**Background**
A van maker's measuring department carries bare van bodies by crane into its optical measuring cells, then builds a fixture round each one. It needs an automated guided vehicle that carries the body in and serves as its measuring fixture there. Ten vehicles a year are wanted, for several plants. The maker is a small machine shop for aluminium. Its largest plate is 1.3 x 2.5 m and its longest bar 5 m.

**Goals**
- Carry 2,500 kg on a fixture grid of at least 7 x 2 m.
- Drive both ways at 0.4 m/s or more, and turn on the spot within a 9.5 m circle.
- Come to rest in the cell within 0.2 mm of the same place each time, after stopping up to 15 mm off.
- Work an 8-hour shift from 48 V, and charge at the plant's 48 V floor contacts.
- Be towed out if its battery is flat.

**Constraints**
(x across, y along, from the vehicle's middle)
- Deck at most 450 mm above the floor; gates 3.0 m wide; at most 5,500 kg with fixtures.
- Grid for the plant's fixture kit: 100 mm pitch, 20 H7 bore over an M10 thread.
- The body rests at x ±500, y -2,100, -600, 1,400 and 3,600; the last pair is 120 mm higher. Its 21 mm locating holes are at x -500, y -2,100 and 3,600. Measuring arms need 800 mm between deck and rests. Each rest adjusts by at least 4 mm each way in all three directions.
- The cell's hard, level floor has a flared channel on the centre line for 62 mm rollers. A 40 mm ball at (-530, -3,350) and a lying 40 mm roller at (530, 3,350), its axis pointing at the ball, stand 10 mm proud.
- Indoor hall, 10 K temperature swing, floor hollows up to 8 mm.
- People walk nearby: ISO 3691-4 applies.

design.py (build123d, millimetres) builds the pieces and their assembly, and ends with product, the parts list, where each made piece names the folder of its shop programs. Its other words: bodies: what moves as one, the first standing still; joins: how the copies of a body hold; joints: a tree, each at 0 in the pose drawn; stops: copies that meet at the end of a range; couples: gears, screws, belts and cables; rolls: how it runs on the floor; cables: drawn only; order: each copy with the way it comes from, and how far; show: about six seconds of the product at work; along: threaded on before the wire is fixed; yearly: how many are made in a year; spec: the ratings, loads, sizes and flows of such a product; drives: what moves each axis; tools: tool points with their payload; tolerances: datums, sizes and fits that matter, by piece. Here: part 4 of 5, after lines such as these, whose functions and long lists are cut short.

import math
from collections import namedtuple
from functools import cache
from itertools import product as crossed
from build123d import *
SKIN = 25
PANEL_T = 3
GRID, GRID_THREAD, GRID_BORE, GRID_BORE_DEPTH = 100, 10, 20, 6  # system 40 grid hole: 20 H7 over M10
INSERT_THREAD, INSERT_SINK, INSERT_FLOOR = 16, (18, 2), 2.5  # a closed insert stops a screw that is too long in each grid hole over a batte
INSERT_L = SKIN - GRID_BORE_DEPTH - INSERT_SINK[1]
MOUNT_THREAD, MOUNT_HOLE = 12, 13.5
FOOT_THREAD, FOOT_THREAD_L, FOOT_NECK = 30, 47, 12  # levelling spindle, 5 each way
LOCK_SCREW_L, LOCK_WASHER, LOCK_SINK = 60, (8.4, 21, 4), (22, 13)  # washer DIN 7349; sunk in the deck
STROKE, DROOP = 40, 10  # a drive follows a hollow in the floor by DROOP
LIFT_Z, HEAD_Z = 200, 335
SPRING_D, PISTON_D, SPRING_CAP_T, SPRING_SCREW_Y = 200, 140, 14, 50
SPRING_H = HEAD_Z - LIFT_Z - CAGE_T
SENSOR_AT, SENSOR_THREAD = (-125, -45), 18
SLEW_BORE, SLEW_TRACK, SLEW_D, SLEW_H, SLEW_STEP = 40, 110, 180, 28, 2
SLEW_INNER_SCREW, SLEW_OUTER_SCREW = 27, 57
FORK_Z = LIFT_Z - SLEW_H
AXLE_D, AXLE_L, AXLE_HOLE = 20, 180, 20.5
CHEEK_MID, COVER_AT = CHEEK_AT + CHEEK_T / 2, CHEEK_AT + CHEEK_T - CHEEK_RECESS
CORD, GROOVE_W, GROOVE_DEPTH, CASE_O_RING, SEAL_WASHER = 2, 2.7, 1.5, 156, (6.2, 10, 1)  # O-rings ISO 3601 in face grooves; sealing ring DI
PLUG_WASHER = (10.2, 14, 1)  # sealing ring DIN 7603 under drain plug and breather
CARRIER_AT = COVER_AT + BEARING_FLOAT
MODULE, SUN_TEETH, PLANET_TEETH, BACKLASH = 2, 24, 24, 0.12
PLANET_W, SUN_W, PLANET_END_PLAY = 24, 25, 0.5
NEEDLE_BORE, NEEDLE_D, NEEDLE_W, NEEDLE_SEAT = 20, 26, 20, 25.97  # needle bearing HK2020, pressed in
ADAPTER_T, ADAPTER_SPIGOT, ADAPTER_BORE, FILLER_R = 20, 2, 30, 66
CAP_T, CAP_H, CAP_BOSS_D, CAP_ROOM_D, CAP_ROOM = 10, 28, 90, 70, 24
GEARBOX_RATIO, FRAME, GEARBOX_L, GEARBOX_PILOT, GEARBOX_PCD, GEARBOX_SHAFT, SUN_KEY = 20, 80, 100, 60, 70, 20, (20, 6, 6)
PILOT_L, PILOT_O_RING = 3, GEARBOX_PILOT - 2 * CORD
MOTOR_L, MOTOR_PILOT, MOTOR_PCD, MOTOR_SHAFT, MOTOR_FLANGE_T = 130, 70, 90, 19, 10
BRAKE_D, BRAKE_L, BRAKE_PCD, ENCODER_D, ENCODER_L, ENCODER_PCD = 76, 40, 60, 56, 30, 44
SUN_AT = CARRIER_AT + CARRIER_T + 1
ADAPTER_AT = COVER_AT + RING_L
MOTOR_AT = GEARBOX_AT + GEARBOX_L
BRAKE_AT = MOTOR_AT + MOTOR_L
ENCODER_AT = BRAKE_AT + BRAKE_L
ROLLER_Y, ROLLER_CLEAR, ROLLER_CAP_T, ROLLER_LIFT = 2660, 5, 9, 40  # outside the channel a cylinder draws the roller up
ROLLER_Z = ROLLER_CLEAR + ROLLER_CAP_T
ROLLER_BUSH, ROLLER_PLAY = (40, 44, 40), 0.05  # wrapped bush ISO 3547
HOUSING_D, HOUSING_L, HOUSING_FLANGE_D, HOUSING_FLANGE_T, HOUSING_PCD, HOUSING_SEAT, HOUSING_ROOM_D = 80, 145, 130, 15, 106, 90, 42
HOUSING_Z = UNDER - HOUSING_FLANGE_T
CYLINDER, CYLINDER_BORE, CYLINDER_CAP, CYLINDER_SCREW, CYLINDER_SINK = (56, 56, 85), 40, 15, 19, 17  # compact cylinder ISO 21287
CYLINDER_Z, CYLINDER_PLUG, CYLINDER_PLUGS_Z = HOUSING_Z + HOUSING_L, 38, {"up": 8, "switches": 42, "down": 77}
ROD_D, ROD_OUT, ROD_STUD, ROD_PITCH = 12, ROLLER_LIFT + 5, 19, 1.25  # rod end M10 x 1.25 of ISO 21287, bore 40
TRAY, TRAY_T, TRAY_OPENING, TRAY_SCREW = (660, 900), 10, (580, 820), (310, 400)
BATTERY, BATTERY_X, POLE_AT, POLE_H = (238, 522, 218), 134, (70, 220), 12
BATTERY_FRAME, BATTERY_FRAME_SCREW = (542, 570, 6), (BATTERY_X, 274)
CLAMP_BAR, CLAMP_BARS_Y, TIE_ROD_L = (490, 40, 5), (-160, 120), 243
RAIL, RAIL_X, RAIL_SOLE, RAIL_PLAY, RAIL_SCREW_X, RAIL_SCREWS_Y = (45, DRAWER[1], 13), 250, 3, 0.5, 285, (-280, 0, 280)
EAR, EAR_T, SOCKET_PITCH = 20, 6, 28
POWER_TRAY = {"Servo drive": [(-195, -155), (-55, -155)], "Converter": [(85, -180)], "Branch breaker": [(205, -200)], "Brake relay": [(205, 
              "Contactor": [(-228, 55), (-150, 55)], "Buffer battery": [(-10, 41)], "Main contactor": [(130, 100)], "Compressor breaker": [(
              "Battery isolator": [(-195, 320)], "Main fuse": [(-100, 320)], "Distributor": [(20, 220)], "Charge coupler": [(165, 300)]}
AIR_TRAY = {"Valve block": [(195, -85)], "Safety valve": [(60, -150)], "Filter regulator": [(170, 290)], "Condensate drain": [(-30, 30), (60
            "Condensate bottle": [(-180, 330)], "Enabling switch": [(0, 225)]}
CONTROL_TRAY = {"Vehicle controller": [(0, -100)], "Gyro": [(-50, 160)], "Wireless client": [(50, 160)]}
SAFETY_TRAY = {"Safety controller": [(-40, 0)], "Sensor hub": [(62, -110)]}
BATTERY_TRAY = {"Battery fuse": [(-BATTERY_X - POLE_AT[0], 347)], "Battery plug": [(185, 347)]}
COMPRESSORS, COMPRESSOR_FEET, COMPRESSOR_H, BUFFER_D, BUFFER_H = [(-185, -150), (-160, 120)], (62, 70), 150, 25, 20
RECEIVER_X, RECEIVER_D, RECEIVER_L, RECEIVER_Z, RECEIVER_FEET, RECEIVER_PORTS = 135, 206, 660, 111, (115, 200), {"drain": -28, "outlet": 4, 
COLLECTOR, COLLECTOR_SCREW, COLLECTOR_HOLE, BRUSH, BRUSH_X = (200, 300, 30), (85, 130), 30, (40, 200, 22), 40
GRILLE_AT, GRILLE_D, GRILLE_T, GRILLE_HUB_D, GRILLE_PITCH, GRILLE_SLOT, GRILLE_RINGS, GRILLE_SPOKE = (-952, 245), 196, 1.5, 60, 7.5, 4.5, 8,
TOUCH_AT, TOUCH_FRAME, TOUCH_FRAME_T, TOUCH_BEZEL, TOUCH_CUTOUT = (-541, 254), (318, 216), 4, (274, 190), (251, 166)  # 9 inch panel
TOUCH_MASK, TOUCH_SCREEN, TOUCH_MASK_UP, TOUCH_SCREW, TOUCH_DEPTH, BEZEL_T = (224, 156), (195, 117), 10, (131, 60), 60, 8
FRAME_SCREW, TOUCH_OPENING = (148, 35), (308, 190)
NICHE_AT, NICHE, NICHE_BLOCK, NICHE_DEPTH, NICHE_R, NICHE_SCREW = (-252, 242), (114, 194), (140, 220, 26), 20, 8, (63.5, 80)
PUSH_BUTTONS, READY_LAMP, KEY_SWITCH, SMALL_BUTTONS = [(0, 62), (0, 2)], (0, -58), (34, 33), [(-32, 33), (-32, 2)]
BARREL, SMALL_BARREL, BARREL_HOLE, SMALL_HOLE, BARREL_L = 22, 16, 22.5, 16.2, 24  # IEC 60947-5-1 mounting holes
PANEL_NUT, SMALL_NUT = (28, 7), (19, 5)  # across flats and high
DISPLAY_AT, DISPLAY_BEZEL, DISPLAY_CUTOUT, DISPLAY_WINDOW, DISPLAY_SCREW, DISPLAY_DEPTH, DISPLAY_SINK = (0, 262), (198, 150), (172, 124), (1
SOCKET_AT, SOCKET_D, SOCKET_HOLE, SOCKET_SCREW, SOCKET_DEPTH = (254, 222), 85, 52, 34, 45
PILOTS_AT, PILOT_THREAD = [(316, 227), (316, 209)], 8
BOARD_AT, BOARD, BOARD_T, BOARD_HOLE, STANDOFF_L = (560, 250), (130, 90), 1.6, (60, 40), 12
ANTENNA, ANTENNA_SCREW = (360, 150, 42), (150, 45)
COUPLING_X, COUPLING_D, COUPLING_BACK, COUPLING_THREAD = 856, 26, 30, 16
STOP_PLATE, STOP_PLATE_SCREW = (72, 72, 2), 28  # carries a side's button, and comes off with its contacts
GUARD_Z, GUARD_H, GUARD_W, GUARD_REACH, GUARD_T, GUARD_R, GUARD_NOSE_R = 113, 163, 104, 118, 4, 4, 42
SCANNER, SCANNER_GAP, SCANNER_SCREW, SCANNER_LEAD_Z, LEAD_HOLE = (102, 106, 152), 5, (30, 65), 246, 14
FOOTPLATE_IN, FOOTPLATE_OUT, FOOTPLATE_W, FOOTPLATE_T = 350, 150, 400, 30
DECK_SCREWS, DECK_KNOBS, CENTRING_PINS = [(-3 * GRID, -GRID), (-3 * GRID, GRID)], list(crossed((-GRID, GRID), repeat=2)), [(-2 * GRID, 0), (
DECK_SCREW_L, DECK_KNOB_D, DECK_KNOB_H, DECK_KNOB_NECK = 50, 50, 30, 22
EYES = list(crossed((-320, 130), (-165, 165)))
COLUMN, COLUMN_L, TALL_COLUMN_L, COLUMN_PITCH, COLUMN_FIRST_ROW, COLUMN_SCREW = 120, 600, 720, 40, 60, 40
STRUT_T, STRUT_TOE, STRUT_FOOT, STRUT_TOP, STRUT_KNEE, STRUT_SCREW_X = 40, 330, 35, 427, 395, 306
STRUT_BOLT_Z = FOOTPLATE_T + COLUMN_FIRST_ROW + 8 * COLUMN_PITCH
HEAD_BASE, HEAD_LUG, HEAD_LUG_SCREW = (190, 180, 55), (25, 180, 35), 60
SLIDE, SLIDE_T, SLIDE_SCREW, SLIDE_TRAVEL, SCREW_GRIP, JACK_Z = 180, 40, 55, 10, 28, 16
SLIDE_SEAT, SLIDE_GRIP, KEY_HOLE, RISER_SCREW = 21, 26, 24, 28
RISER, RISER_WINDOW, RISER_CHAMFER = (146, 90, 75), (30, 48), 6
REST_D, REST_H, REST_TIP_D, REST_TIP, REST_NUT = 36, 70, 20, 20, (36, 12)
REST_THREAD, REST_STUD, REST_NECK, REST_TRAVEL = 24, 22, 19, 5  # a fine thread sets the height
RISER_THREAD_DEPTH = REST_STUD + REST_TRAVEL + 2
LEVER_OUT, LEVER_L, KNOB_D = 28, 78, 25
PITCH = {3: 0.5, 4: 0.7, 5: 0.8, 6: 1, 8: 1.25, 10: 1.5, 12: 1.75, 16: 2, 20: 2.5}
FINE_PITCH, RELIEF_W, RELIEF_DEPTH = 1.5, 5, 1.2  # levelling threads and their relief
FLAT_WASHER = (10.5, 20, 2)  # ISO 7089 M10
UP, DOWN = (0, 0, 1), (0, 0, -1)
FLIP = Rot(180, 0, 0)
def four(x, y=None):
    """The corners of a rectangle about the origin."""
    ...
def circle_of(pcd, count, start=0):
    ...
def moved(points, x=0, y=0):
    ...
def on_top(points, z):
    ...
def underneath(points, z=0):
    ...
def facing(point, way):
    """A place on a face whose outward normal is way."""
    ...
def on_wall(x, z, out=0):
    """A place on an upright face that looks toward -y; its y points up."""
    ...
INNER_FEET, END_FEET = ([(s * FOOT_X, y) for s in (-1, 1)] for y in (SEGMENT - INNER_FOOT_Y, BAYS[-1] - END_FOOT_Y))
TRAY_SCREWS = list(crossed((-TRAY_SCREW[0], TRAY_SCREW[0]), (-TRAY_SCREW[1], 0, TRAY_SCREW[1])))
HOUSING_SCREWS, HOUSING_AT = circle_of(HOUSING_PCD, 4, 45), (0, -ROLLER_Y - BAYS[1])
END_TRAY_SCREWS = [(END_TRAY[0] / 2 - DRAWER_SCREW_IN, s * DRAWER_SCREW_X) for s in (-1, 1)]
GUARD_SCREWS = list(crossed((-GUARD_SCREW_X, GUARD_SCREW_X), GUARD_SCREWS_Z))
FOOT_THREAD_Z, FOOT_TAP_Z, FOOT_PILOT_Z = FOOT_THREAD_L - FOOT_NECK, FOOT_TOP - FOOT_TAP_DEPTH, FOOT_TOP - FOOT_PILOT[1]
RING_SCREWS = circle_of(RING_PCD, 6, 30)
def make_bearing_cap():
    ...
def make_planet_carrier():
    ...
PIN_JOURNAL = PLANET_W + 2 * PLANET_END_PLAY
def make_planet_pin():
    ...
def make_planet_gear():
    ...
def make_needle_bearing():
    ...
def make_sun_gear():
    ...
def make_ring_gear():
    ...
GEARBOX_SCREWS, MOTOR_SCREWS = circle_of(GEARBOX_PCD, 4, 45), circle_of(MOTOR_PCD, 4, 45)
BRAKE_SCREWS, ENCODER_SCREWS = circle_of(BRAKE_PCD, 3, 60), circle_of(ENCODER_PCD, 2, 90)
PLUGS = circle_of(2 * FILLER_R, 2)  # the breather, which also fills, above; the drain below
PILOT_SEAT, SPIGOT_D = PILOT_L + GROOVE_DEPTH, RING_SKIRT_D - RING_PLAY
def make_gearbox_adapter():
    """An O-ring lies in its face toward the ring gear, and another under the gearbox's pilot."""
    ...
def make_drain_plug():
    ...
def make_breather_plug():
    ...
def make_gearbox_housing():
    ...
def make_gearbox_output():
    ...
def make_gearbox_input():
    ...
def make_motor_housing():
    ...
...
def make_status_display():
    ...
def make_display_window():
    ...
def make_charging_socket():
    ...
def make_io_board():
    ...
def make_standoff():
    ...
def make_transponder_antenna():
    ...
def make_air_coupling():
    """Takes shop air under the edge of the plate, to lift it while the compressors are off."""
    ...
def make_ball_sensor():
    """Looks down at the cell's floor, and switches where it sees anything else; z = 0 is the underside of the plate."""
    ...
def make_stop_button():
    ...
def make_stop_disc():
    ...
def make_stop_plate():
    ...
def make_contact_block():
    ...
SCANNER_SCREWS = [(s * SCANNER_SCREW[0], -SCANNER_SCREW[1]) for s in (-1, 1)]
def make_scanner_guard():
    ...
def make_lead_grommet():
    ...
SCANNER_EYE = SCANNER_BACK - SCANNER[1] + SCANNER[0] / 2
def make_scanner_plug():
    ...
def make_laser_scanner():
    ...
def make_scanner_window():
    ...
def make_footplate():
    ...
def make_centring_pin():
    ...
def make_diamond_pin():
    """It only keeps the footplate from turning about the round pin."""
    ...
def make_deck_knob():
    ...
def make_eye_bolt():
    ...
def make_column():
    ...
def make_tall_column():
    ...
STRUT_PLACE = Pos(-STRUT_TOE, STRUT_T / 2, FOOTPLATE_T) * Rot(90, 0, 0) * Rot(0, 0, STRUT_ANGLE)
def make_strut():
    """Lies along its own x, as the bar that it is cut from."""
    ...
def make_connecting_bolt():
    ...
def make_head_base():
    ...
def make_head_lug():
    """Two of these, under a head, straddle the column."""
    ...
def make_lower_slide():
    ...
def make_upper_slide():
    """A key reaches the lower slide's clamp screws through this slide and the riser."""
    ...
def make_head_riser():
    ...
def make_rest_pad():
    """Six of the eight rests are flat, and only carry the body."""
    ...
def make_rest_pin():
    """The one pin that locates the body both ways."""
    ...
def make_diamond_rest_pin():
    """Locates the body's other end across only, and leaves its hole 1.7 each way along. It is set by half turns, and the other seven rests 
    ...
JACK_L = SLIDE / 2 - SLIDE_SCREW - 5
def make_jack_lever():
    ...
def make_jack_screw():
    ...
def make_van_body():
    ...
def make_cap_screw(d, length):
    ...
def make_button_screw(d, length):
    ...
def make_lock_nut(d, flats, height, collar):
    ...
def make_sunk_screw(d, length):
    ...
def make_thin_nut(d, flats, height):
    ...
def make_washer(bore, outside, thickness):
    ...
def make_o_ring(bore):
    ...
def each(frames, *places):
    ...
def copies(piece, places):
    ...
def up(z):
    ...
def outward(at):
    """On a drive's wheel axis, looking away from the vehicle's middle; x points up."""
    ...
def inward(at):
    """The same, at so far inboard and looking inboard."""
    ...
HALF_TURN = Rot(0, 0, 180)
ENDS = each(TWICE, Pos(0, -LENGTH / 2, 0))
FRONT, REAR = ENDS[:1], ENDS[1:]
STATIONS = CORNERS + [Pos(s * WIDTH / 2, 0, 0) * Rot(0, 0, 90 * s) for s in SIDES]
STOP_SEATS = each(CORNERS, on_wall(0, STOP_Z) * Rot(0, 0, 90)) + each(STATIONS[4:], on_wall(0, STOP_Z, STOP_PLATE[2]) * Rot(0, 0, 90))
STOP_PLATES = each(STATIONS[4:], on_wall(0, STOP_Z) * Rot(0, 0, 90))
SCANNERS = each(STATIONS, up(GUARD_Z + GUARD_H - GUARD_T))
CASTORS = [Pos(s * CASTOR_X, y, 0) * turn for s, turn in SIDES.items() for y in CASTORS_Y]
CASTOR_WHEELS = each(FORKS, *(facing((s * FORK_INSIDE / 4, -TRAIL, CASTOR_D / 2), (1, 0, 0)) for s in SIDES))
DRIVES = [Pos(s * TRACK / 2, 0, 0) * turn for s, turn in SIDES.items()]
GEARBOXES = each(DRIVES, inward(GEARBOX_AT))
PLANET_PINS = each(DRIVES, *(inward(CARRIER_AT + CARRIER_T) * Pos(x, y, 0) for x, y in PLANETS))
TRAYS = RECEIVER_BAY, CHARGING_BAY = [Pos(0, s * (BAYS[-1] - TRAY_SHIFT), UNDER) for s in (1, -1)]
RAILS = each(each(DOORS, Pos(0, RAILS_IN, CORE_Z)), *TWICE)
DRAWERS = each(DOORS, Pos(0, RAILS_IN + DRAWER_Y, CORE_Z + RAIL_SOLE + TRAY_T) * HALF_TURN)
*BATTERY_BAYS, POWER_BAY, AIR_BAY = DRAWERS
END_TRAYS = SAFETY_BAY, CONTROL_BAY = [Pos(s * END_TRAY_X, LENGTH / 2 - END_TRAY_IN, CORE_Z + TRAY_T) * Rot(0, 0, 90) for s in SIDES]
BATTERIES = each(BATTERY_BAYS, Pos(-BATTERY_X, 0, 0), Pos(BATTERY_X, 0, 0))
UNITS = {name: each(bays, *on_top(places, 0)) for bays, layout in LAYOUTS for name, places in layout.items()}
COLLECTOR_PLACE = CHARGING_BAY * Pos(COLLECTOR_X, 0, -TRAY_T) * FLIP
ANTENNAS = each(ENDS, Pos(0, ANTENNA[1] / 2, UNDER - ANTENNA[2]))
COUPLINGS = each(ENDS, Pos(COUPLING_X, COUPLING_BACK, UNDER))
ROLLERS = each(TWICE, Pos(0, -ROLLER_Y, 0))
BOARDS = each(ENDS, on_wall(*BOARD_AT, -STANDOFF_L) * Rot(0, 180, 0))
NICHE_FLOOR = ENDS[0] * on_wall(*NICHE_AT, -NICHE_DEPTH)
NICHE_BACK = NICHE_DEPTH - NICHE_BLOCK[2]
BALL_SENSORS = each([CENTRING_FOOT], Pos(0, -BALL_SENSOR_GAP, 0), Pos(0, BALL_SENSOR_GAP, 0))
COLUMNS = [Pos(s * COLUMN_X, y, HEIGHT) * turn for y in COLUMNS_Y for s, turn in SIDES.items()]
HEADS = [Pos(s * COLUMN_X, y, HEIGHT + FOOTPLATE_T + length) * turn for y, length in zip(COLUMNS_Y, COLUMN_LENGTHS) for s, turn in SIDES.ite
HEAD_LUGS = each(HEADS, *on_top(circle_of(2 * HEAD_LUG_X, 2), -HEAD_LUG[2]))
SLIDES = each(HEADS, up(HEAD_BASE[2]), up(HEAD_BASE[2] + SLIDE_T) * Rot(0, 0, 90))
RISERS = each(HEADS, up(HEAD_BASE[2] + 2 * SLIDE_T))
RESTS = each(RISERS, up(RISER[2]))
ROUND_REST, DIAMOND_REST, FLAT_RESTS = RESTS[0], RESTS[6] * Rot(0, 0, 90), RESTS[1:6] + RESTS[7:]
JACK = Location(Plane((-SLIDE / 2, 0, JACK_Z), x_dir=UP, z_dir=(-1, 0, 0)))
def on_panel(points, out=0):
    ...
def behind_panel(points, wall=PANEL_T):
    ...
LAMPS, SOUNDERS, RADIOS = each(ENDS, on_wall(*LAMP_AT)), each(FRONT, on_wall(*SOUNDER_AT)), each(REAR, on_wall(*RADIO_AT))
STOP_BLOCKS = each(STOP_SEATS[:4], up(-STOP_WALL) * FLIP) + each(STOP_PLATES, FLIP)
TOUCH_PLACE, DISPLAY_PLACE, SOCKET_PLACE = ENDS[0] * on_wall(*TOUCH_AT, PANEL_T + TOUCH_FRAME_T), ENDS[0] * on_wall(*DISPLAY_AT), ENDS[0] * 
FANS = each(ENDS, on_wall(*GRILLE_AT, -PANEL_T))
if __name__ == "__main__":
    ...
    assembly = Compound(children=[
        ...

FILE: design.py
        *copies(make_bearing_cap(), each(DRIVES, outward(COVER_AT))),  # Bearing cap
        *copies(make_cap_screw(8, 25), each(each(DRIVES, outward(COVER_AT)), *on_top(RING_SCREWS, CAP_T))),  # Bearing cap screw
        *copies(make_planet_carrier(), each(DRIVES, inward(CARRIER_AT))),  # Planet carrier
        *copies(make_planet_pin(), PLANET_PINS),  # Planet pin
        *copies(make_planet_gear(), each(PLANET_PINS, up(PLANET_END_PLAY) * Rot(0, 0, 180 / PLANET_TEETH))),  # Planet gear
        *copies(make_needle_bearing(), each(PLANET_PINS, up((PIN_JOURNAL - NEEDLE_W) / 2))),  # Needle bearing
        *copies(make_sun_gear(), each(DRIVES, inward(SUN_AT))),  # Sun gear
        *copies(make_ring_gear(), each(DRIVES, inward(COVER_AT))),  # Ring gear
        *copies(make_gearbox_adapter(), each(DRIVES, inward(ADAPTER_AT))),  # Gearbox adapter
        *copies(make_o_ring(CASE_O_RING), each(DRIVES, inward(ADAPTER_AT + GROOVE_DEPTH - CORD / 2))),  # Adapter O-ring
        *copies(make_o_ring(PILOT_O_RING), each(GEARBOXES, up(CORD / 2 - PILOT_SEAT))),  # Pilot O-ring
        *copies(make_washer(*PLUG_WASHER), each(GEARBOXES, *on_top(PLUGS, 0))),  # Plug sealing ring
        *copies(make_breather_plug(), each(GEARBOXES, Pos(*PLUGS[0], PLUG_WASHER[2]))),  # Breather plug
        *copies(make_drain_plug(), each(GEARBOXES, Pos(*PLUGS[1], PLUG_WASHER[2]))),  # Drain plug
        *copies(make_cap_screw(8, 100), each(GEARBOXES, *on_top(RING_SCREWS, 0))),  # Ring gear screw
        *copies(make_gearbox_housing(), GEARBOXES),  # Gearbox housing
        *copies(make_gearbox_output(), GEARBOXES),  # Gearbox output
        *copies(make_gearbox_input(), GEARBOXES),  # Gearbox input
        *copies(make_washer(*SEAL_WASHER), each(GEARBOXES, *on_top(GEARBOX_SCREWS, -ADAPTER_T / 2))),  # Sealing ring
        *copies(make_cap_screw(6, 20), each(GEARBOXES, *underneath(GEARBOX_SCREWS, -ADAPTER_T / 2))),  # Gearbox screw
        *copies(make_motor_housing(), each(DRIVES, inward(MOTOR_AT))),  # Motor housing
        *copies(make_motor_stator(), each(DRIVES, inward(MOTOR_AT))),  # Motor stator
        *copies(make_motor_rotor(), each(DRIVES, inward(MOTOR_AT))),  # Motor rotor
        *copies(make_cap_screw(6, 20), each(each(DRIVES, inward(MOTOR_AT)), *on_top(MOTOR_SCREWS, MOTOR_FLANGE_T))),  # Motor screw
        *copies(make_motor_brake(), each(DRIVES, inward(BRAKE_AT))),  # Motor brake
        *copies(make_cap_screw(4, 40), each(each(DRIVES, inward(BRAKE_AT)), *on_top(BRAKE_SCREWS, BRAKE_L - 8))),  # Brake screw
        *copies(make_motor_encoder(), each(DRIVES, inward(ENCODER_AT))),  # Motor encoder
        *copies(make_cap_screw(3, 30), each(each(DRIVES, inward(ENCODER_AT)), *on_top(ENCODER_SCREWS, ENCODER_L - 6))),  # Encoder screw

        *copies(make_roller_housing(), each(ROLLERS, up(HOUSING_Z))),  # Roller housing
        *copies(make_cap_screw(12, 35), each(ROLLERS, *underneath(HOUSING_SCREWS, HOUSING_Z))),  # Housing screw
        *copies(make_roller_bush(), each(ROLLERS, up(HOUSING_Z), up(HOUSING_Z + HOUSING_SEAT - ROLLER_BUSH[2]))),  # Roller bush
        *copies(make_roller_cylinder(), each(ROLLERS, up(CYLINDER_Z))),  # Roller cylinder
        *copies(make_roller_piston(), each(ROLLERS, up(CYLINDER_Z))),  # Roller piston
        *copies(make_cap_screw(5, 80), each(ROLLERS, *on_top(CYLINDER_SCREWS, CYLINDER_Z + CYLINDER[2] - CYLINDER_SINK))),  # Cylinder screw
        *copies(make_roller_pin(), each(ROLLERS, up(ROLLER_Z))),  # Roller pin
        *copies(make_roller_cap(), each(ROLLERS, up(ROLLER_CLEAR))),  # Roller cap
        *copies(make_sunk_screw(10, 30), each(ROLLERS, up(ROLLER_CLEAR) * FLIP)),  # Roller screw, thread lock
        *copies(make_roller_inner_ring(), each(ROLLERS, up(ROLLER_Z))),  # Roller inner ring
        *copies(make_guide_roller(), each(ROLLERS, up(ROLLER_Z))),  # Guide roller

        POWER_BAY * up(-TRAY_T) * make_power_tray(),  # Power tray-1
        CONTROL_BAY * up(-TRAY_T) * make_control_tray(),  # Control tray-1
        SAFETY_BAY * up(-TRAY_T) * make_safety_tray(),  # Safety tray-1
        AIR_BAY * up(-TRAY_T) * make_compressor_tray(),  # Compressor tray-1
        RECEIVER_BAY * up(-TRAY_T) * make_receiver_tray(),  # Receiver tray-1
        CHARGING_BAY * up(-TRAY_T) * make_charging_tray(),  # Charging tray-1
        *copies(make_cap_screw(12, 30), each(TRAYS, *underneath(TRAY_SCREWS, -TRAY_T))),  # Tray screw
        *copies(make_drawer_rail(), RAILS),  # Drawer rail
        *copies(make_cap_screw(8, 30), each(RAILS, *on_top(RAIL_SCREWS, RAIL[2]))),  # Rail screw
        *copies(make_battery_tray(), each(BATTERY_BAYS, up(-TRAY_T))),  # Battery tray
        *copies(make_cap_screw(8, 30), each(DRAWERS, *on_top(DRAWER_SCREWS, 0))),  # Drawer screw
        *copies(make_cap_screw(8, 30), each(END_TRAYS, *on_top(END_TRAY_SCREWS, 0))),  # End tray screw
        *copies(make_battery_frame(), BATTERY_BAYS),  # Battery frame
        *copies(make_cap_screw(6, 16), each(BATTERY_BAYS, *on_top(four(*BATTERY_FRAME_SCREW), BATTERY_FRAME[2]))),  # Battery frame screw
        *copies(make_battery_liner(), BATTERIES),  # Battery liner
        *copies(make_battery(), BATTERIES),  # Battery
        *copies(make_clamp_bar(), each(BATTERY_BAYS, *on_top(TIE_RODS, BATTERY[2]))),  # Clamp bar
        *copies(make_tie_rod(), each(BATTERY_BAYS, *on_top(TIE_RODS, TIE_ROD_L - TRAY_T))),  # Tie rod
        *copies(make_lock_nut(8, 13, 6.8, 2.4), each(BATTERY_BAYS, *on_top(TIE_RODS, BATTERY[2] + CLAMP_BAR[2]))),  # Tie rod nut
        *copies(make_servo_drive(), UNITS["Servo drive"]),  # Servo drive
        *copies(make_gyro(), UNITS["Gyro"]),  # Gyro
        *copies(make_contactor(), UNITS["Contactor"]),  # Contactor
        *copies(make_main_fuse(), UNITS["Main fuse"]),  # Main fuse
        *copies(make_main_contactor(), UNITS["Main contactor"]),  # Main contactor
        *copies(make_branch_breaker(), UNITS["Branch breaker"]),  # Branch breaker
        *copies(make_compressor_breaker(), UNITS["Compressor breaker"]),  # Compressor breaker
        *copies(make_brake_relay(), UNITS["Brake relay"]),  # Brake relay
        *copies(make_buffer_battery(), UNITS["Buffer battery"]),  # Buffer battery
        *copies(make_battery_fuse(), UNITS["Battery fuse"]),  # Battery fuse
        *copies(make_battery_plug(), UNITS["Battery plug"]),  # Battery plug
        *copies(make_battery_isolator(), UNITS["Battery isolator"]),  # Battery isolator
        *copies(make_charge_coupler(), UNITS["Charge coupler"]),  # Charge coupler
        *copies(make_distributor(), UNITS["Distributor"]),  # Distributor
        *copies(make_converter(), UNITS["Converter"]),  # Converter
        *copies(make_vehicle_controller(), UNITS["Vehicle controller"]),  # Vehicle controller
        *copies(make_safety_controller(), UNITS["Safety controller"]),  # Safety controller
        *copies(make_sensor_hub(), UNITS["Sensor hub"]),  # Sensor hub
        *copies(make_wireless_client(), UNITS["Wireless client"]),  # Wireless client
        *copies(make_valve_block(), UNITS["Valve block"]),  # Valve block
        *copies(make_filter_regulator(), UNITS["Filter regulator"]),  # Filter regulator
        *copies(make_safety_valve(), UNITS["Safety valve"]),  # Safety valve
        *copies(make_condensate_drain(), UNITS["Condensate drain"]),  # Condensate drain
        *copies(make_condensate_bottle(), UNITS["Condensate bottle"]),  # Condensate bottle
        *copies(make_enabling_switch(), UNITS["Enabling switch"]),  # Enabling switch
        *copies(make_cap_screw(6, 16), each([POWER_BAY], *on_top(unit_screws(POWER_TRAY), EAR_T))),  # Power tray screw
        *copies(make_cap_screw(6, 16), each([CONTROL_BAY], *on_top(unit_screws(CONTROL_TRAY), EAR_T))),  # Control tray screw
        *copies(make_cap_screw(6, 16), each([SAFETY_BAY], *on_top(unit_screws(SAFETY_TRAY), EAR_T))),  # Safety tray screw
        *copies(make_cap_screw(6, 16), each(BATTERY_BAYS, *on_top(unit_screws(BATTERY_TRAY), EAR_T))),  # Battery tray screw
        *copies(make_cap_screw(6, 16), each([AIR_BAY], *on_top(unit_screws(AIR_TRAY), EAR_T), *on_top(BUFFERS, BUFFER_H + EAR_T))),  # Compressor tray screw, thread lock
        *copies(make_rubber_buffer(), each([AIR_BAY], *on_top(BUFFERS, 0))),  # Rubber buffer
        *copies(make_compressor(), each([AIR_BAY], *on_top(COMPRESSORS, BUFFER_H))),  # Compressor
        *copies(make_air_receiver(), each([RECEIVER_BAY], Pos(-RECEIVER_X, 0, 0), Pos(RECEIVER_X, 0, 0))),  # Air receiver
        *copies(make_cap_screw(6, 16), each([RECEIVER_BAY], *on_top(RECEIVER_SCREWS, EAR_T))),  # Receiver screw
        COLLECTOR_PLACE * make_charging_collector(),  # Charging collector-1
        *copies(make_charging_brush(), each([COLLECTOR_PLACE], *on_top(circle_of(2 * BRUSH_X, 2), COLLECTOR[2]))),  # Charging brush
        *copies(make_cap_screw(6, 16), each([COLLECTOR_PLACE], *on_top(four(*COLLECTOR_SCREW), EAR_T))),  # Collector screw

        ENDS[0] * on_wall(0, 0, -PANEL_T) * make_front_panel(),  # Front panel-1
        ENDS[1] * on_wall(0, 0, -PANEL_T) * make_rear_panel(),  # Rear panel-1
        *copies(make_button_screw(5, 12), each(ENDS, *on_panel(PANEL_SCREWS))),  # Panel screw
        *copies(make_fan_grille(), each(ENDS, on_wall(*GRILLE_AT))),  # Fan grille
        *copies(make_fan(), FANS),  # Fan
        *copies(make_button_screw(4, 12), each(ENDS, *on_panel(moved(FAN_SCREWS, *GRILLE_AT), GRILLE_T))),  # Fan screw
        ENDS[0] * on_wall(0, 0) * make_terminal_plate(),  # Terminal plate-1
        *copies(make_button_screw(4, 16), each(FRONT, *on_panel(TERMINAL_SCREWS, PANEL_T))),  # Terminal screw
        ENDS[0] * on_wall(*TOUCH_AT, PANEL_T) * make_touch_panel_frame(),  # Touch panel frame-1
        *copies(make_button_screw(4, 8), each(FRONT, *on_panel(moved(four(*FRAME_SCREW), *TOUCH_AT), PANEL_T + TOUCH_FRAME_T))),  # Frame screw
        TOUCH_PLACE * make_touch_panel(),  # Touch panel-1
        TOUCH_PLACE * up(BEZEL_T - 2) * make_screen_surround(),  # Screen surround-1
        TOUCH_PLACE * up(BEZEL_T - 2) * make_touch_screen(),  # Touch screen-1
        *copies(make_button_screw(4, 12), each(FRONT, *behind_panel(moved(four(*TOUCH_SCREW), *TOUCH_AT), 0))),  # Touch panel screw
        ENDS[0] * on_wall(*NICHE_AT) * make_button_niche(),  # Button niche-1
        *copies(make_button_screw(4, 12), each(FRONT, *on_panel(moved(four(*NICHE_SCREW), *NICHE_AT), PANEL_T))),  # Niche screw
        *copies(make_push_button(), each([NICHE_FLOOR], *on_top(PUSH_BUTTONS, 0))),  # Push button
        *copies(make_small_button(), each([NICHE_FLOOR], *on_top(SMALL_BUTTONS, 0))),  # Small button
        NICHE_FLOOR * Pos(*READY_LAMP) * make_ready_lamp(),  # Ready lamp-1
        NICHE_FLOOR * Pos(*KEY_SWITCH) * make_key_switch(),  # Key switch-1
        DISPLAY_PLACE * make_status_display(),  # Status display-1
        DISPLAY_PLACE * up(BEZEL_T - DISPLAY_SINK) * make_display_window(),  # Display window-1
        SOCKET_PLACE * make_charging_socket(),  # Charging socket-1
        *copies(make_button_screw(4, 8), each(FRONT, *behind_panel(moved(four(*DISPLAY_SCREW), *DISPLAY_AT) + moved(circle_of(2 * SOCKET_SCREW, 2), *SOCKET_AT)))),  # Bezel screw
        *copies(make_warning_lamp(), LAMPS),  # Warning lamp
        *copies(make_sounder(), SOUNDERS),  # Sounder
        *copies(make_wireless_antenna(), RADIOS),  # Wireless antenna
        *copies(make_thin_nut(BARREL, *PANEL_NUT), each(LAMPS + SOUNDERS + RADIOS, up(-PANEL_T) * FLIP)),  # Panel nut
        *copies(make_thin_nut(BARREL, *PANEL_NUT), each([NICHE_FLOOR], *underneath([*PUSH_BUTTONS, READY_LAMP], NICHE_BACK))),  # Niche nut
        *copies(make_thin_nut(SMALL_BARREL, *SMALL_NUT), each([NICHE_FLOOR], *underneath([*SMALL_BUTTONS, KEY_SWITCH], NICHE_BACK))),  # Small niche nut
        *copies(make_pilot_lamp(), each(FRONT, *on_panel(PILOTS_AT))),  # Pilot lamp
        *copies(make_io_board(), BOARDS),  # IO board
        *copies(make_standoff(), each(BOARDS, *on_top(four(*BOARD_HOLE), -STANDOFF_L))),  # Board standoff
        *copies(make_cap_screw(3, 8), each(BOARDS, *on_top(four(*BOARD_HOLE), BOARD_T))),  # Board screw
        *copies(make_transponder_antenna(), ANTENNAS),  # Transponder antenna
        *copies(make_cap_screw(8, 40), each(ANTENNAS, *underneath(four(*ANTENNA_SCREW), ANTENNA[2] - 20))),  # Antenna screw
        *copies(make_air_coupling(), COUPLINGS),  # Air coupling
        *copies(make_ball_sensor(), BALL_SENSORS),  # Ball sensor

        *copies(make_stop_button(), STOP_SEATS),  # Emergency stop button
        *copies(make_stop_disc(), STOP_SEATS),  # Stop button disc
        *copies(make_stop_plate(), STOP_PLATES),  # Stop plate
        *copies(make_button_screw(4, 10), each(STOP_PLATES, *on_top(four(STOP_PLATE_SCREW), STOP_PLATE[2]))),  # Stop plate screw
        *copies(make_contact_block(), STOP_BLOCKS),  # Stop contact block
        *copies(make_scanner_guard(), each(STATIONS, up(GUARD_Z))),  # Scanner guard
        *copies(make_button_screw(6, 10), each(STATIONS, *on_panel(GUARD_SCREWS, GUARD_T))),  # Guard screw
        *copies(make_lead_grommet(), each(STATIONS, on_wall(0, SCANNER_LEAD_Z, GUARD_T))),  # Lead grommet
        *copies(make_laser_scanner(), SCANNERS),  # Safety laser scanner
        *copies(make_scanner_plug(), SCANNERS),  # Scanner plug
        *copies(make_scanner_window(), each(SCANNERS, Pos(0, SCANNER_EYE, 0))),  # Scanner window
        *copies(make_button_screw(5, 12), each(SCANNERS, *on_top(SCANNER_SCREWS, GUARD_T))),  # Roof screw

        *copies(make_footplate(), COLUMNS),  # Footplate
        *copies(make_centring_pin(), each(COLUMNS, Pos(*CENTRING_PINS[0]))),  # Centring pin
        *copies(make_diamond_pin(), each(COLUMNS, Pos(*CENTRING_PINS[1]))),  # Diamond pin
        *copies(make_cap_screw(10, DECK_SCREW_L), each(COLUMNS, *on_top(DECK_SCREWS, FOOTPLATE_T))),  # Deck screw
        *copies(make_deck_knob(), each(COLUMNS, *on_top(DECK_KNOBS, FOOTPLATE_T))),  # Deck knob
        *copies(make_eye_bolt(), each(COLUMNS, *on_top(EYES, FOOTPLATE_T))),  # Eye bolt
        *copies(make_column(), each(COLUMNS[:6], up(FOOTPLATE_T))),  # Column
        *copies(make_tall_column(), each(COLUMNS[6:], up(FOOTPLATE_T))),  # Tall column
        *copies(make_cap_screw(10, 40), each(COLUMNS, *underneath(four(COLUMN_SCREW), 11))),  # Column screw
        *copies(make_strut(), each(COLUMNS, STRUT_PLACE)),  # Strut
        *copies(make_cap_screw(8, 30), each(COLUMNS, *underneath([(-STRUT_SCREW_X, 0)], 11))),  # Strut screw
        *copies(make_connecting_bolt(), each(COLUMNS, facing((COLUMN / 2, 0, STRUT_BOLT_Z), (1, 0, 0)))),  # Connecting bolt
        *copies(make_head_base(), HEADS),  # Head base
        *copies(make_head_lug(), HEAD_LUGS),  # Head lug
        *copies(make_cap_screw(8, 50), each(HEAD_LUGS, *underneath(circle_of(2 * HEAD_LUG_SCREW, 2, 90)))),  # Lug screw
        *copies(make_cap_screw(10, 45), each(HEADS, *on_top(four(COLUMN_SCREW), SCREW_GRIP))),  # Head screw
        *copies(make_lower_slide(), SLIDES[::2]),  # Lower slide
        *copies(make_upper_slide(), SLIDES[1::2]),  # Upper slide
        *copies(make_washer(*FLAT_WASHER), each(SLIDES, *on_top(circle_of(2 * SLIDE_SCREW, 2), SLIDE_GRIP))),  # Slide washer
        *copies(make_cap_screw(10, 45), each(SLIDES, *on_top(circle_of(2 * SLIDE_SCREW, 2), SLIDE_GRIP + FLAT_WASHER[2]))),  # Slide screw
        *copies(make_jack_lever(), each(SLIDES[::2], JACK)),  # Jack lever
        *copies(make_jack_screw(), each(SLIDES, HALF_TURN * JACK) + each(SLIDES[1::2], JACK)),  # Jack screw
        *copies(make_head_riser(), RISERS),  # Head riser
        *copies(make_cap_screw(10, 45), each(RISERS, *on_top(circle_of(2 * RISER_SCREW, 2, 90), SCREW_GRIP))),  # Riser screw
        ROUND_REST * make_rest_pin(),  # Rest pin-1
        DIAMOND_REST * make_diamond_rest_pin(),  # Diamond rest pin-1
        *copies(make_rest_pad(), FLAT_RESTS),  # Rest pad
        *copies(make_thin_nut(REST_THREAD, *REST_NUT), RESTS),  # Rest pin lock nut
        Pos() * make_van_body(),  # Van body-1
    ])


# ======== Pieces: made and bought
PLATE, PROFILE, SHEET = "aluminium 6061-T6", "aluminium 6063-T6", "aluminium 5052-H32"
DARK, BLACK, YELLOW = "#3b3c3f paint", "#1d1e20 paint", "#e6c619 plastic"
GREY_ANODISED, BLACK_ANODISED = "#4c4d51 anodised", "#1d1e20 anodised"


def made(material, finish, *names, **more):
    return {name: {"folder": name.lower().replace(" ", "_"), "material": material, "finish": finish, **more} for name in names}


def bought(what, finish, grams, material, threads=(), **more):
    return {"bought": what, "finish": finish, "grams": grams, "material": material, **({"threads": list(threads)} if threads else {}), **more}


def thread(male, d, start, end, at=(0, 0), pitch=None):
    return {"male": male, "d": d, "pitch": pitch or PITCH[d], "from": [*at, start], "to": [*at, end]}


def tapped(d, start, end, points, pitch=None):
    return [thread(False, d, start, end, at, pitch) for at in points]


def barrel(d, pitch=1.5):
    return [thread(True, d, 0, -BARREL_L, pitch=pitch)]


AIR_SPRING = "rolling-lobe air spring cylinder, bore 170, stroke 50, 6 bar, with inner buffer"
SLEWING_RING = "sealed four-point slewing ring bearing 40 x 180 x 28"
CASTOR_WHEEL = "polyurethane castor wheel 150 x 50, 700 kg, with two sealed ball bearings"
GEARBOX = "planetary gearbox, frame 80, ratio 20, 120 N m"
MOTOR = "servo motor 48 V 1 kW 3000 rpm 3.2 N m, frame 80"
TOUCH_PANEL = "touch panel 9 inch, 24 V 18 W"
DISPLAY = "status display 24 V 6 W"
STOP = "emergency stop button 22 mm with two break contacts, 24 V"
LASER_SCANNER = "safety laser scanner, 270 degrees, 3 m field, 24 V 6 W"
TRACK_ROLLER = "sealed track roller bearing NUTR2562"
CHARGER_CONTACT = "sprung charging collector 48 V 100 A"
ROLLER_CYLINDER = "double-acting compact air cylinder ISO 21287, bore 40, stroke 40, male rod end M10 x 1.25, with two end switches 24 V"
STANDARD = {
    "ISO4762 M12x40": ["Castor mount screw", "Drive mount screw", "Piston screw", "Cheek screw"],
    "ISO4762 M12x35": ["Lower post screw", "Upper post screw", "Shaft screw, thread lock", "Housing screw", "Jacking pad screw", "Tow lug screw"],
    "ISO4762 M12x30": ["Tray screw"], "ISO4762 M10x50": ["Deck screw"], "ISO4762 M10x45": ["Head screw", "Slide screw", "Riser screw"], "ISO4762 M10x40": ["Column screw"],
    f"ISO4762 M8x{LOCK_SCREW_L}": ["Foot lock screw"], "ISO4762 M8x100": ["Ring gear screw"], "ISO4762 M8x50": ["Lug screw"], "ISO4762 M8x40": ["Antenna screw"],
    "ISO4762 M8x30": ["Air spring screw", "Slewing ring screw", "Fork screw, thread lock", "Strut screw", "Rail screw", "Drawer screw", "End tray screw"],
    "ISO4762 M8x25": ["Bearing cap screw"], "ISO4762 M6x25": ["Bush screw"], "ISO4762 M6x20": ["Gearbox screw", "Motor screw"],
    "ISO4762 M6x16": ["Battery frame screw", "Power tray screw", "Control tray screw", "Battery tray screw", "Safety tray screw",
                      "Compressor tray screw, thread lock", "Receiver screw", "Collector screw"],
    "ISO4762 M5x80": ["Cylinder screw"], "ISO4762 M4x40": ["Brake screw"], "ISO4762 M3x30": ["Encoder screw"], "ISO4762 M3x8": ["Board screw"], "ISO7380 M6x10": ["Guard screw"],
    "ISO7380 M4x12": ["Fan screw", "Touch panel screw"], "ISO7380 M4x8": ["Bezel screw"], "ISO10642 M10x30": ["Roller screw, thread lock"], "ISO4026 M10x30": ["Jack screw"],
    "ISO7040 M20": ["Axle nut"], "ISO7040 M8": ["Tie rod nut"], "ISO4035 M24x1.5": ["Rest pin lock nut"], f"ROD M8x{TIE_ROD_L}": ["Tie rod"],
    "ISO2338 8x24": ["Cheek dowel", "Lap dowel"], "ISO7089 M10": ["Slide washer"],
    f"ORING {CASE_O_RING}x{CORD}": ["Cheek O-ring", "Adapter O-ring"], f"ORING {PILOT_O_RING}x{CORD}": ["Pilot O-ring"]}
# Bought units are drawn without their small parts, with a row of balls as one ring and a shaft's key as part of the shaft
PIECES = {
    **made(PLATE, GREY_ANODISED, "Deck middle", "Deck plate", "Battery deck", "Deck end"),
    **made(PLATE, GREY_ANODISED, "Drive floor", "Roller floor", "End post", "Door post", "Panel ledge", "Button niche"),
    **made(PLATE, GREY_ANODISED, "Castor floor", threads=tapped(FOOT_THREAD, 0, SKIN, INNER_FEET, FINE_PITCH)),

    **made(PLATE, GREY_ANODISED, "End floor", threads=tapped(FOOT_THREAD, 0, SKIN, END_FEET, FINE_PITCH)),
    **made(PROFILE, "aluminium", "Girder", "Girder end", "Centre rib", "Side rib", "Spacer tube"),
    **made(PROFILE, DARK, "Side wall", "Side wall end"),
    **made(SHEET, DARK, "Corner wall", "Front panel", "Rear panel", "Terminal plate", "Service door", "Stop plate"),
    **made(SHEET, BLACK, "Touch panel frame"),
    **made("stainless steel 304", "stainless steel", "Fan grille"),
    **made("structural steel S355", BLACK, "Scanner guard"),
    **made("structural steel S355", "zinc steel", "Jacking pad", "Tow lug"),
    **made("PC V0", "black plastic", "Drip sheet", "End drip sheet"),
    **made("mild steel S235", "zinc steel", "Castor fork", "Clamp bar", "Shaft end plate"),
    **made("steel C45", "steel", "Rest foot", "Centring foot", "Vee foot", threads=[thread(True, FOOT_THREAD, RELIEF_W - FOOT_NECK, FOOT_THREAD_Z, pitch=FINE_PITCH), thread(False, 8, FOOT_PILOT_Z, FOOT_TAP_Z)]),
    **made(PLATE, "aluminium", "Castor flange", "Castor lift plate", "Castor head plate", "Drive flange", "Drive lift plate", "Drive head plate", "Drive cheek", "Bearing cap", "Gearbox adapter"),
    **made(PLATE, "aluminium", "Roller housing", "Drawer rail"),
    **made(SHEET, "aluminium", "Power tray", "Control tray", "Compressor tray", "Receiver tray", "Charging tray", "Safety tray", "Battery frame", "Fishplate"),
    **made(SHEET, "aluminium", "Battery tray", threads=tapped(8, TRAY_T, 0, TIE_RODS)),
    **made("steel C45", "steel", "Guide post", "Drive post", "Wheel spacer", "Roller pin", "Centring pin", "Diamond pin"),
    **made("steel C45", "blackened steel", "Wheel hub", "Roller cap"),
    **made("alloy steel 42CrMo4", "steel", "Wheel shaft", "Planet carrier", "Ring gear"),
    **made("case-hardening steel 16MnCr5", "steel", "Planet pin", "Planet gear", "Sun gear"),
    **made(PLATE, BLACK_ANODISED, "Footplate", "Column", "Tall column", "Strut", "Head base", "Head lug", "Lower slide", "Upper slide"),
    **made(PLATE, BLACK_ANODISED, "Head riser", threads=tapped(REST_THREAD, RISER[2], RISER[2] - RISER_THREAD_DEPTH, [(0, 0)], FINE_PITCH)),
    **made("steel C45", "blackened steel", "Rest pin", "Diamond rest pin", "Rest pad", threads=[thread(True, REST_THREAD, REST_NECK - RELIEF_W, -REST_STUD, pitch=FINE_PITCH)]),
    **made("FR4", "green", "IO board"),
    **{name: {"bought": code} for code, names in STANDARD.items() for name in names},
    "Panel screw": {"bought": "ISO7380 M5x12", "finish": "blackened steel"},
    "Roof screw": {"bought": "ISO7380 M5x12", "finish": "blackened steel"},
    "Door screw": {"bought": "ISO7380 M5x12", "finish": "blackened steel"},
    "Stop plate screw": {"bought": "ISO7380 M4x10", "finish": "blackened steel"},
    "Terminal screw": {"bought": "ISO7380 M4x16", "finish": "blackened steel"},
    "Niche screw": {"bought": "ISO7380 M4x12", "finish": "blackened steel"},
    "Frame screw": {"bought": "ISO7380 M4x8", "finish": "blackened steel"},
    "Foot lock washer": bought("thick washer DIN 7349 M8", "blackened steel", 9, "steel"),
    "Grid insert": bought("closed-end threaded insert M10, outside M16 x 1.5, with collar and locking patch", "zinc steel", 20, "steel",
                          [thread(True, INSERT_THREAD, 0, -INSERT_L, pitch=FINE_PITCH), thread(False, GRID_THREAD, INSERT_SINK[1], INSERT_FLOOR - INSERT_L)]),
    "Deck knob": bought("mushroom knob screw M10 x 50 with steel hub and hexagon socket", "black plastic", 110, "steel", [thread(True, GRID_THREAD, 0, -DECK_SCREW_L)]),
    "Guide bush": bought("flanged tandem linear plain bearing for a 25 mm shaft, with dry-running liners and wipers", "aluminium", 420, "aluminium"),
    "Air spring": bought(AIR_SPRING, "black rubber", 1900, "steel", tapped(8, SPRING_H, SPRING_H - 12, circle_of(2 * SPRING_SCREW_Y, 2, 90)) + [thread(False, 12, SPRING_H, SPRING_H - SPRING_CAP_T, pitch=1.5)]),
    "Air spring piston": bought(AIR_SPRING, "aluminium", 1000, "aluminium", [thread(False, MOUNT_THREAD, 0, 22)]),
    "Air elbow": bought("push-in elbow M12 x 1.5 for 8 mm hose", "brass", 45, "brass", [thread(True, 12, 0, -9, pitch=1.5)]),
    "Stroke sensor": bought("distance sensor M18 with two end-position switch points, 24 V", "#d9731a plastic", 70, "brass", [thread(True, SENSOR_THREAD, 0, -30, pitch=1)]),
    "Slewing outer ring": bought(SLEWING_RING, "steel", 3000, "steel", tapped(8, SLEW_H, SLEW_STEP, four(SLEW_OUTER_SCREW))),
    "Slewing inner ring": bought(SLEWING_RING, "steel", 1800, "steel", tapped(8, 0, SLEW_H - SLEW_STEP, four(SLEW_INNER_SCREW))),
    "Castor wheel": bought(CASTOR_WHEEL, "cast iron", 2200, "cast iron"),
    "Castor tyre": bought(CASTOR_WHEEL, "#33261c plastic", 320, "polyurethane"),
    "Castor wheel bearings": bought(CASTOR_WHEEL, "steel", 230, "steel"),
    "Castor axle": bought("hexagon bolt ISO 4014 M20 x 180, 8.8", "zinc steel", 510, "steel", [thread(True, AXLE_D, 52 - AXLE_L, -AXLE_L)]),
    "Lip seal": bought("lip seal DIN 3760 50 x 72 x 8", "black rubber", 30, "rubber NBR"),
    "Bearing outer ring": bought("ball bearing 6208-2RS", "steel", 180, "steel"),
    "Bearing inner ring": bought("ball bearing 6208-2RS", "steel", 190, "steel"),
    "Wheel key": bought("parallel key DIN 6885 A 14 x 9 x 50", "steel", 46, "steel"),
    "Carrier key": bought("parallel key DIN 6885 A 10 x 8 x 22", "steel", 12, "steel"),
    "Drive tyre": bought("press-on polyurethane tyre 250 x 75 - 200 on a steel band", "#5a3a1c plastic", 3200, "polyurethane"),
    "Needle bearing": bought("drawn-cup needle bearing HK2020", "steel", 22, "steel"),
    "Drain plug": bought("screw plug DIN 908 M10 x 1", "brass", 8, "brass", [thread(True, 10, 0, -8, pitch=1)]),
    "Breather plug": bought("breather plug M10 x 1 with filter and oil baffle", "brass", 16, "brass", [thread(True, 10, 0, -8, pitch=1)]),
    "Plug sealing ring": bought("sealing ring DIN 7603 A 10 x 14", "copper", 0.6, "copper"),
    "Sealing ring": bought("sealing ring DIN 7603 A 6 x 10", "copper", 0.4, "copper"),
    "Gearbox housing": bought(GEARBOX, "aluminium", 1700, "steel", tapped(6, 0, 14, GEARBOX_SCREWS) + tapped(6, GEARBOX_L, GEARBOX_L - 15, MOTOR_SCREWS)),
    "Gearbox output": bought(GEARBOX, "steel", 750, "steel"),
    "Gearbox input": bought(GEARBOX, "steel", 300, "steel"),
    "Motor housing": bought(MOTOR, BLACK, 900, "aluminium", tapped(4, MOTOR_L, MOTOR_L - 10, BRAKE_SCREWS)),
    "Motor stator": bought(MOTOR, "copper", 1600, "steel"),
    "Motor rotor": bought(MOTOR, "steel", 1200, "steel"),
    "Motor brake": bought("spring-applied holding brake 24 V 20 W, 4 N m", "aluminium", 900, "steel", tapped(3, BRAKE_L, BRAKE_L - 8, ENCODER_SCREWS)),
    "Motor encoder": bought("safety encoder, 1024 sine periods, 5 V", "black plastic", 150, "aluminium"),
    "Guide roller": bought(TRACK_ROLLER, "blackened steel", 340, "steel"),
    "Roller inner ring": bought(TRACK_ROLLER, "steel", 110, "steel"),
    "Roller bush": bought("wrapped dry bush ISO 3547, 40 x 44 x 40", "steel", 80, "steel"),
    "Roller cylinder": bought(ROLLER_CYLINDER, "aluminium", 430, "aluminium"),
    "Roller piston": bought(ROLLER_CYLINDER, "steel", 110, "steel", [thread(True, 10, -ROD_OUT, -ROD_OUT - ROD_STUD, pitch=ROD_PITCH)]),
    "Battery liner": bought("self-adhesive EPDM sponge strip 6 x 8", "black rubber", 12, "foam rubber EPDM"),
    "Battery": bought("AGM traction battery 12 V 200 Ah with terminal covers", "#6c7075 plastic", 61000, "ABS"),
    "Servo drive": bought("servo drive 48 V, 35 A rated, 70 A peak, with safe torque off, brake output and encoder pass-through", "#2f5f9e paint", 1600, "aluminium"),
    "Gyro": bought("fibre-optic gyro 24 V 3 W", "#b03024 paint", 700, "aluminium"),
    "Contactor": bought("two-pole DC contactor 48 V 150 A with suppressed 24 V coil and mirror contact", "black plastic", 650, "PA6-GF30"),
    "Main contactor": bought("DC contactor 48 V 150 A with suppressed 48 V coil", "black plastic", 600, "PA6-GF30"),
    "Battery fuse": bought("covered fuse holder with fuse 160 A 80 V", "#b03024 plastic", 150, "PA6-GF30"),
    "Battery plug": bought("two-pole battery connector DIN 43589, 160 A", "grey plastic", 400, "PA6-GF30"),
    "Battery isolator": bought("lockable two-pole battery isolator 80 V 200 A", "#b03024 plastic", 700, "PA6-GF30"),
    "Charge coupler": bought("two-input ideal diode 48 V with a 50 A fuse and a signal contact for each input", "aluminium", 900, "aluminium"),
    "Branch breaker": bought("two-way DC circuit breaker 48 V, twice 70 A, reset over the bus", "grey plastic", 450, "PA6-GF30"),
    "Compressor breaker": bought("two-way electronic circuit breaker 48 V, twice 16 A, with soft start, switched over the bus", "grey plastic", 250, "PA6-GF30"),
    "Brake relay": bought("force-guided relay module 24 V with two suppressed changeover contacts 6 A and a mirror contact", YELLOW, 150, "PA6-GF30"),
    "Buffer battery": bought("DC UPS module 24 V 10 A with 3.4 Ah battery and remote start", "#50565e paint", 3400, "steel"),
    "Main fuse": bought("covered fuse holder with main fuse 125 A 80 V and control fuse 2 A", "#b03024 plastic", 250, "PA6-GF30"),
    "Distributor": bought("fused 48 V distributor, 150 A", "grey plastic", 1400, "PA6-GF30"),
    "Converter": bought("DC converter 48 V to 24 V 20 A", "aluminium", 1300, "aluminium"),
    "Vehicle controller": bought("industrial vehicle controller 24 V 30 W", "#50565e paint", 2800, "aluminium"),
    "Safety controller": bought("modular safety controller with two-axis speed monitor, 24 V 12 W", YELLOW, 1400, "PC"),
    "Sensor hub": bought("sensor hub with thirteen ports, 24 V", "#d9731a plastic", 400, "PA6-GF30"),
    "Wireless client": bought("industrial wireless LAN client 24 V 5 W, for an outside antenna", "grey plastic", 350, "PC"),
    "Valve block": bought("bus valve terminal 24 V with a separate coil supply: six normally open 3/2 valves with throttles and pilot check valves, two of them with a 3.5 bar regulator "
                          "and pressure switch, two 5/2 valves with throttles, two coil outputs", "#8fa3b5 paint", 3600, "aluminium"),
    "Safety valve": bought("two-channel monitored exhaust valve ISO 13849, 24 V 4 W", YELLOW, 1200, "aluminium"),
    "Condensate drain": bought("solenoid condensate drain valve 24 V 5 W, 16 bar, with strainer and test button", "#8fa3b5 paint", 400, "brass"),
    "Condensate bottle": bought("vented condensate bottle 0.6 litres with silencer and holder", "white plastic", 200, "HDPE"),
    "Enabling switch": bought("three-position enabling grip switch, two channels, 24 V, with key switch, 6 m coiled lead and holder", YELLOW, 900, "PA6-GF30"),
    "Filter regulator": bought("filter regulator 6 bar with self-draining water separator, check valves and pressure switch", "#8fa3b5 paint", 1100, "aluminium"),
    "Compressor": bought("oil-free twin-head compressor 48 V 400 W, 8 bar, with check valve, unloader and thermal switch", "#7c8186 paint", 7500, "aluminium"),
    "Rubber buffer": bought("rubber buffer 25 x 20, M6 stud and M6 socket", "black rubber", 25, "steel", [thread(True, 6, 0, -8), thread(False, 6, BUFFER_H, BUFFER_H - 11)]),
    "Air receiver": bought("air receiver 20 litres, 11 bar, with feet, safety valve and a drain port with dip tube", "#2f5f9e paint", 10500, "steel"),
    "Charging collector": bought(CHARGER_CONTACT, "black plastic", 1900, "PA6-GF30"),
    "Charging brush": bought(CHARGER_CONTACT, "copper", 1300, "copper"),
    "Fan": bought("axial fan 24 V 12 W", "#85878a paint", 800, "aluminium", tapped(4, 0, -12, FAN_SCREWS)),
    "Touch panel": bought(TOUCH_PANEL, "aluminium", 1700, "aluminium", tapped(4, 0, BEZEL_T - 1.6, four(*TOUCH_SCREW))),
    "Screen surround": bought(TOUCH_PANEL, "#1d1e20 anodised", 60, "aluminium"),
    "Touch screen": bought(TOUCH_PANEL, "#c5dbf0 plastic", 90, "glass"),
    "Push button": bought("push button 22 mm, 24 V", "#e6e0d0 plastic", 35, "PC", barrel(BARREL)),
    "Small button": bought("push button 16 mm, 24 V", "black plastic", 15, "PC", barrel(SMALL_BARREL, 1)),
    "Ready lamp": bought("green LED lamp 22 mm, 24 V 0.5 W", "#35d07a plastic", 25, "PC", barrel(BARREL)),
    "Key switch": bought("key switch 16 mm, 48 V 2 A", "chrome", 30, "brass", barrel(SMALL_BARREL, 1)),
    "Status display": bought(DISPLAY, "black plastic", 700, "PC", tapped(4, 0, BEZEL_T - 1.6, four(*DISPLAY_SCREW))),
    "Display window": bought(DISPLAY, "#a9b4e0 plastic", 200, "glass"),
    "Charging socket": bought("capped charging socket 48 V 50 A with two pilot contacts that the plug opens", "black plastic", 220, "PA6-GF30", tapped(4, 0, BEZEL_T - 1.6, circle_of(2 * SOCKET_SCREW, 2))),
    "Warning lamp": bought("amber LED flashing lamp 24 V 2 W", "#f08a1c plastic", 70, "PC", barrel(BARREL)),
    "Sounder": bought("panel sounder 24 V 1 W", "#a4a6a8 plastic", 70, "PC", barrel(BARREL)),
    "Wireless antenna": bought("wireless LAN panel antenna", "black plastic", 110, "PC", barrel(BARREL)),
    **dict.fromkeys(("Panel nut", "Niche nut"), bought("panel nut M22 x 1.5", "black plastic", 4, "PA6-GF30", [thread(False, BARREL, 0, PANEL_NUT[1], pitch=1.5)])),
    "Small niche nut": bought("panel nut M16 x 1", "brass", 5, "brass", [thread(False, SMALL_BARREL, 0, SMALL_NUT[1], pitch=1)]),
    "Pilot lamp": bought("LED pilot lamp 8 mm, 24 V 0.3 W", "#a8c8f0 plastic", 6, "PC", barrel(PILOT_THREAD, 1)),
    "Board standoff": bought("blind self-clinching standoff M3 x 12, coated with its panel", DARK, 1, "steel", [thread(False, 3, STANDOFF_L, 3)]),
    "Transponder antenna": bought("transponder antenna 24 V 12 W", "#3a4f9a plastic", 3200, "PA6-GF30"),
    "Air coupling": bought("angled air coupling M16 x 1.5 with check valve", "chrome", 110, "brass", [thread(True, COUPLING_THREAD, 0, SKIN, pitch=1.5)]),
    "Ball sensor": bought("laser distance sensor M18, 25 to 300 mm, laser class 1, with a switching window, 24 V", "#d9731a plastic", 80, "brass", [thread(True, SENSOR_THREAD, 0, SKIN, pitch=1)]),
    "Emergency stop button": bought(STOP, "#dc3a2a plastic", 45, "PC", barrel(BARREL)),
    "Stop button disc": bought("yellow backing disc 60 mm", YELLOW, 6, "PC"),
    "Stop contact block": bought(STOP, "grey plastic", 40, "PA6-GF30", [thread(False, BARREL, 0, BARREL_L, pitch=1.5)]),
    "Safety laser scanner": bought(LASER_SCANNER, YELLOW, 850, "aluminium"),
    "Scanner plug": bought(LASER_SCANNER, "black plastic", 200, "aluminium", tapped(5, 0, -11, SCANNER_SCREWS)),
    "Scanner window": bought(LASER_SCANNER, "black plastic", 150, "PC"),
    "Port sleeve": bought("cable sleeve for a 50 mm hole", "black rubber", 6, "rubber EPDM"),
    "Lead grommet": bought("cable sleeve for a 14 mm hole", "black rubber", 3, "rubber EPDM"),
    "Eye bolt": bought("eye bolt DIN 580 M12", "zinc steel", 180, "steel", [thread(True, 12, 0, -20)]),
    "Connecting bolt": bought("system 40 connecting bolt 20 x 120, M8", "blackened steel", 310, "steel", [thread(True, 8, 1 - COLUMN, -COLUMN - 11)]),
    "Jack lever": bought("lever screw M10 x 30 with ball knob", "blackened steel", 150, "steel", [thread(True, 10, LEVER_OUT - 12, -JACK_L)]),
    "Van body": bought("van body in white, the load", "#b4b7b9 paint", 450000, "steel", prop=True),
}


# ======== Bodies, joints and drives
def nth(k, count, *names):
    """The copies of the k-th unit, counted from 0, which has so many of each piece."""
    return [f"{name}-{k * count + i + 1}" for name in names for i in range(count)]


def first(count, *names):
    return nth(0, count, *names)


def spot(place, point=(0, 0, 0)):
    return [round(v, 2) for v in (place * Pos(*point)).position]


def heading(place, way):
    return [round(b - a, 4) for a, b in zip(place.position, (place * Pos(*way)).position)]


def side_of(place):
    return 1 if place.position.X > 0 else -1


def hinge(name, on, at, axis=(1, 0, 0)):
    return {"name": name, "type": "hinge", "on": on, "moves": name, "at": at, "axis": list(axis)}


BODIES, JOINTS, STOPS, COUPLES, POWERED, WHEELS, JOINS = {"frame": []}, [], [], [], [], [], []
CASTOR_FORCE, DRIVE_FORCE = 13000, 15800  # one air spring at 6 bar; two at 3.5 bar, which relieves the castors for a turn on the spot
WHEEL_TORQUE, WHEEL_PEAK, WHEEL_SPEED, LIFT_SPEED = 220, 450, 225, 10
ROLLER_FORCE, ROLLER_SPEED = 680, 50  # the rod side of a cylinder at 6 bar; downward it gives 750
DRIVE_NAMES = ["left drive", "right drive"]


def lift(name, k, place, spring, post, lowest, force):
    """Air pushes the wheels down, and the plate's weight pushes them back."""
    JOINTS.append({"name": name, "type": "slide", "on": "frame", "moves": name, "at": spot(place, (0, 0, LIFT_Z)), "axis": list(UP), "range": [lowest, STROKE]})
    pair = nth(spring, 1, "Air spring", "Air spring piston")
    STOPS.append({"joint": name, "at": lowest, "between": [nth(k, 4, "Guide bush")[0], post]})
    STOPS.append({"joint": name, "at": STROKE, "between": pair[::-1]})
    POWERED.append({"joint": name, "by": pair, "rated": force, "peak": force, "speed": LIFT_SPEED, "brake": True})  # the brake is a pilot check valve


for k, place in enumerate(CASTORS):
    slide, swivel = f"castor {k + 1} lift", f"castor {k + 1} swivel"
    BODIES[slide] = nth(k, 1, "Castor lift plate", "Air spring piston", "Piston screw", "Slewing outer ring") + nth(k, 4, "Guide bush", "Slewing ring screw") + nth(k, 16, "Bush screw")
    BODIES[swivel] = nth(k, 1, "Slewing inner ring", "Castor fork", "Castor axle", "Axle nut") + nth(k, 4, "Fork screw, thread lock") + nth(k, 2, "Castor wheel bearings")
    lift(slide, k, place, k, nth(k, 4, "Guide post")[0], 0, CASTOR_FORCE)
    JOINTS.append(hinge(swivel, slide, spot(place, (0, 0, FORK_Z + SLEW_H / 2)), UP))
    for i, side in enumerate(("left", "right")):
        wheel = f"castor {k + 1} {side} wheel"
        BODIES[wheel] = nth(2 * k + i, 1, "Castor wheel", "Castor tyre")
        JOINTS.append(hinge(wheel, swivel, spot(CASTOR_WHEELS[2 * k + i])))
        WHEELS.append([wheel, BODIES[wheel][1]])
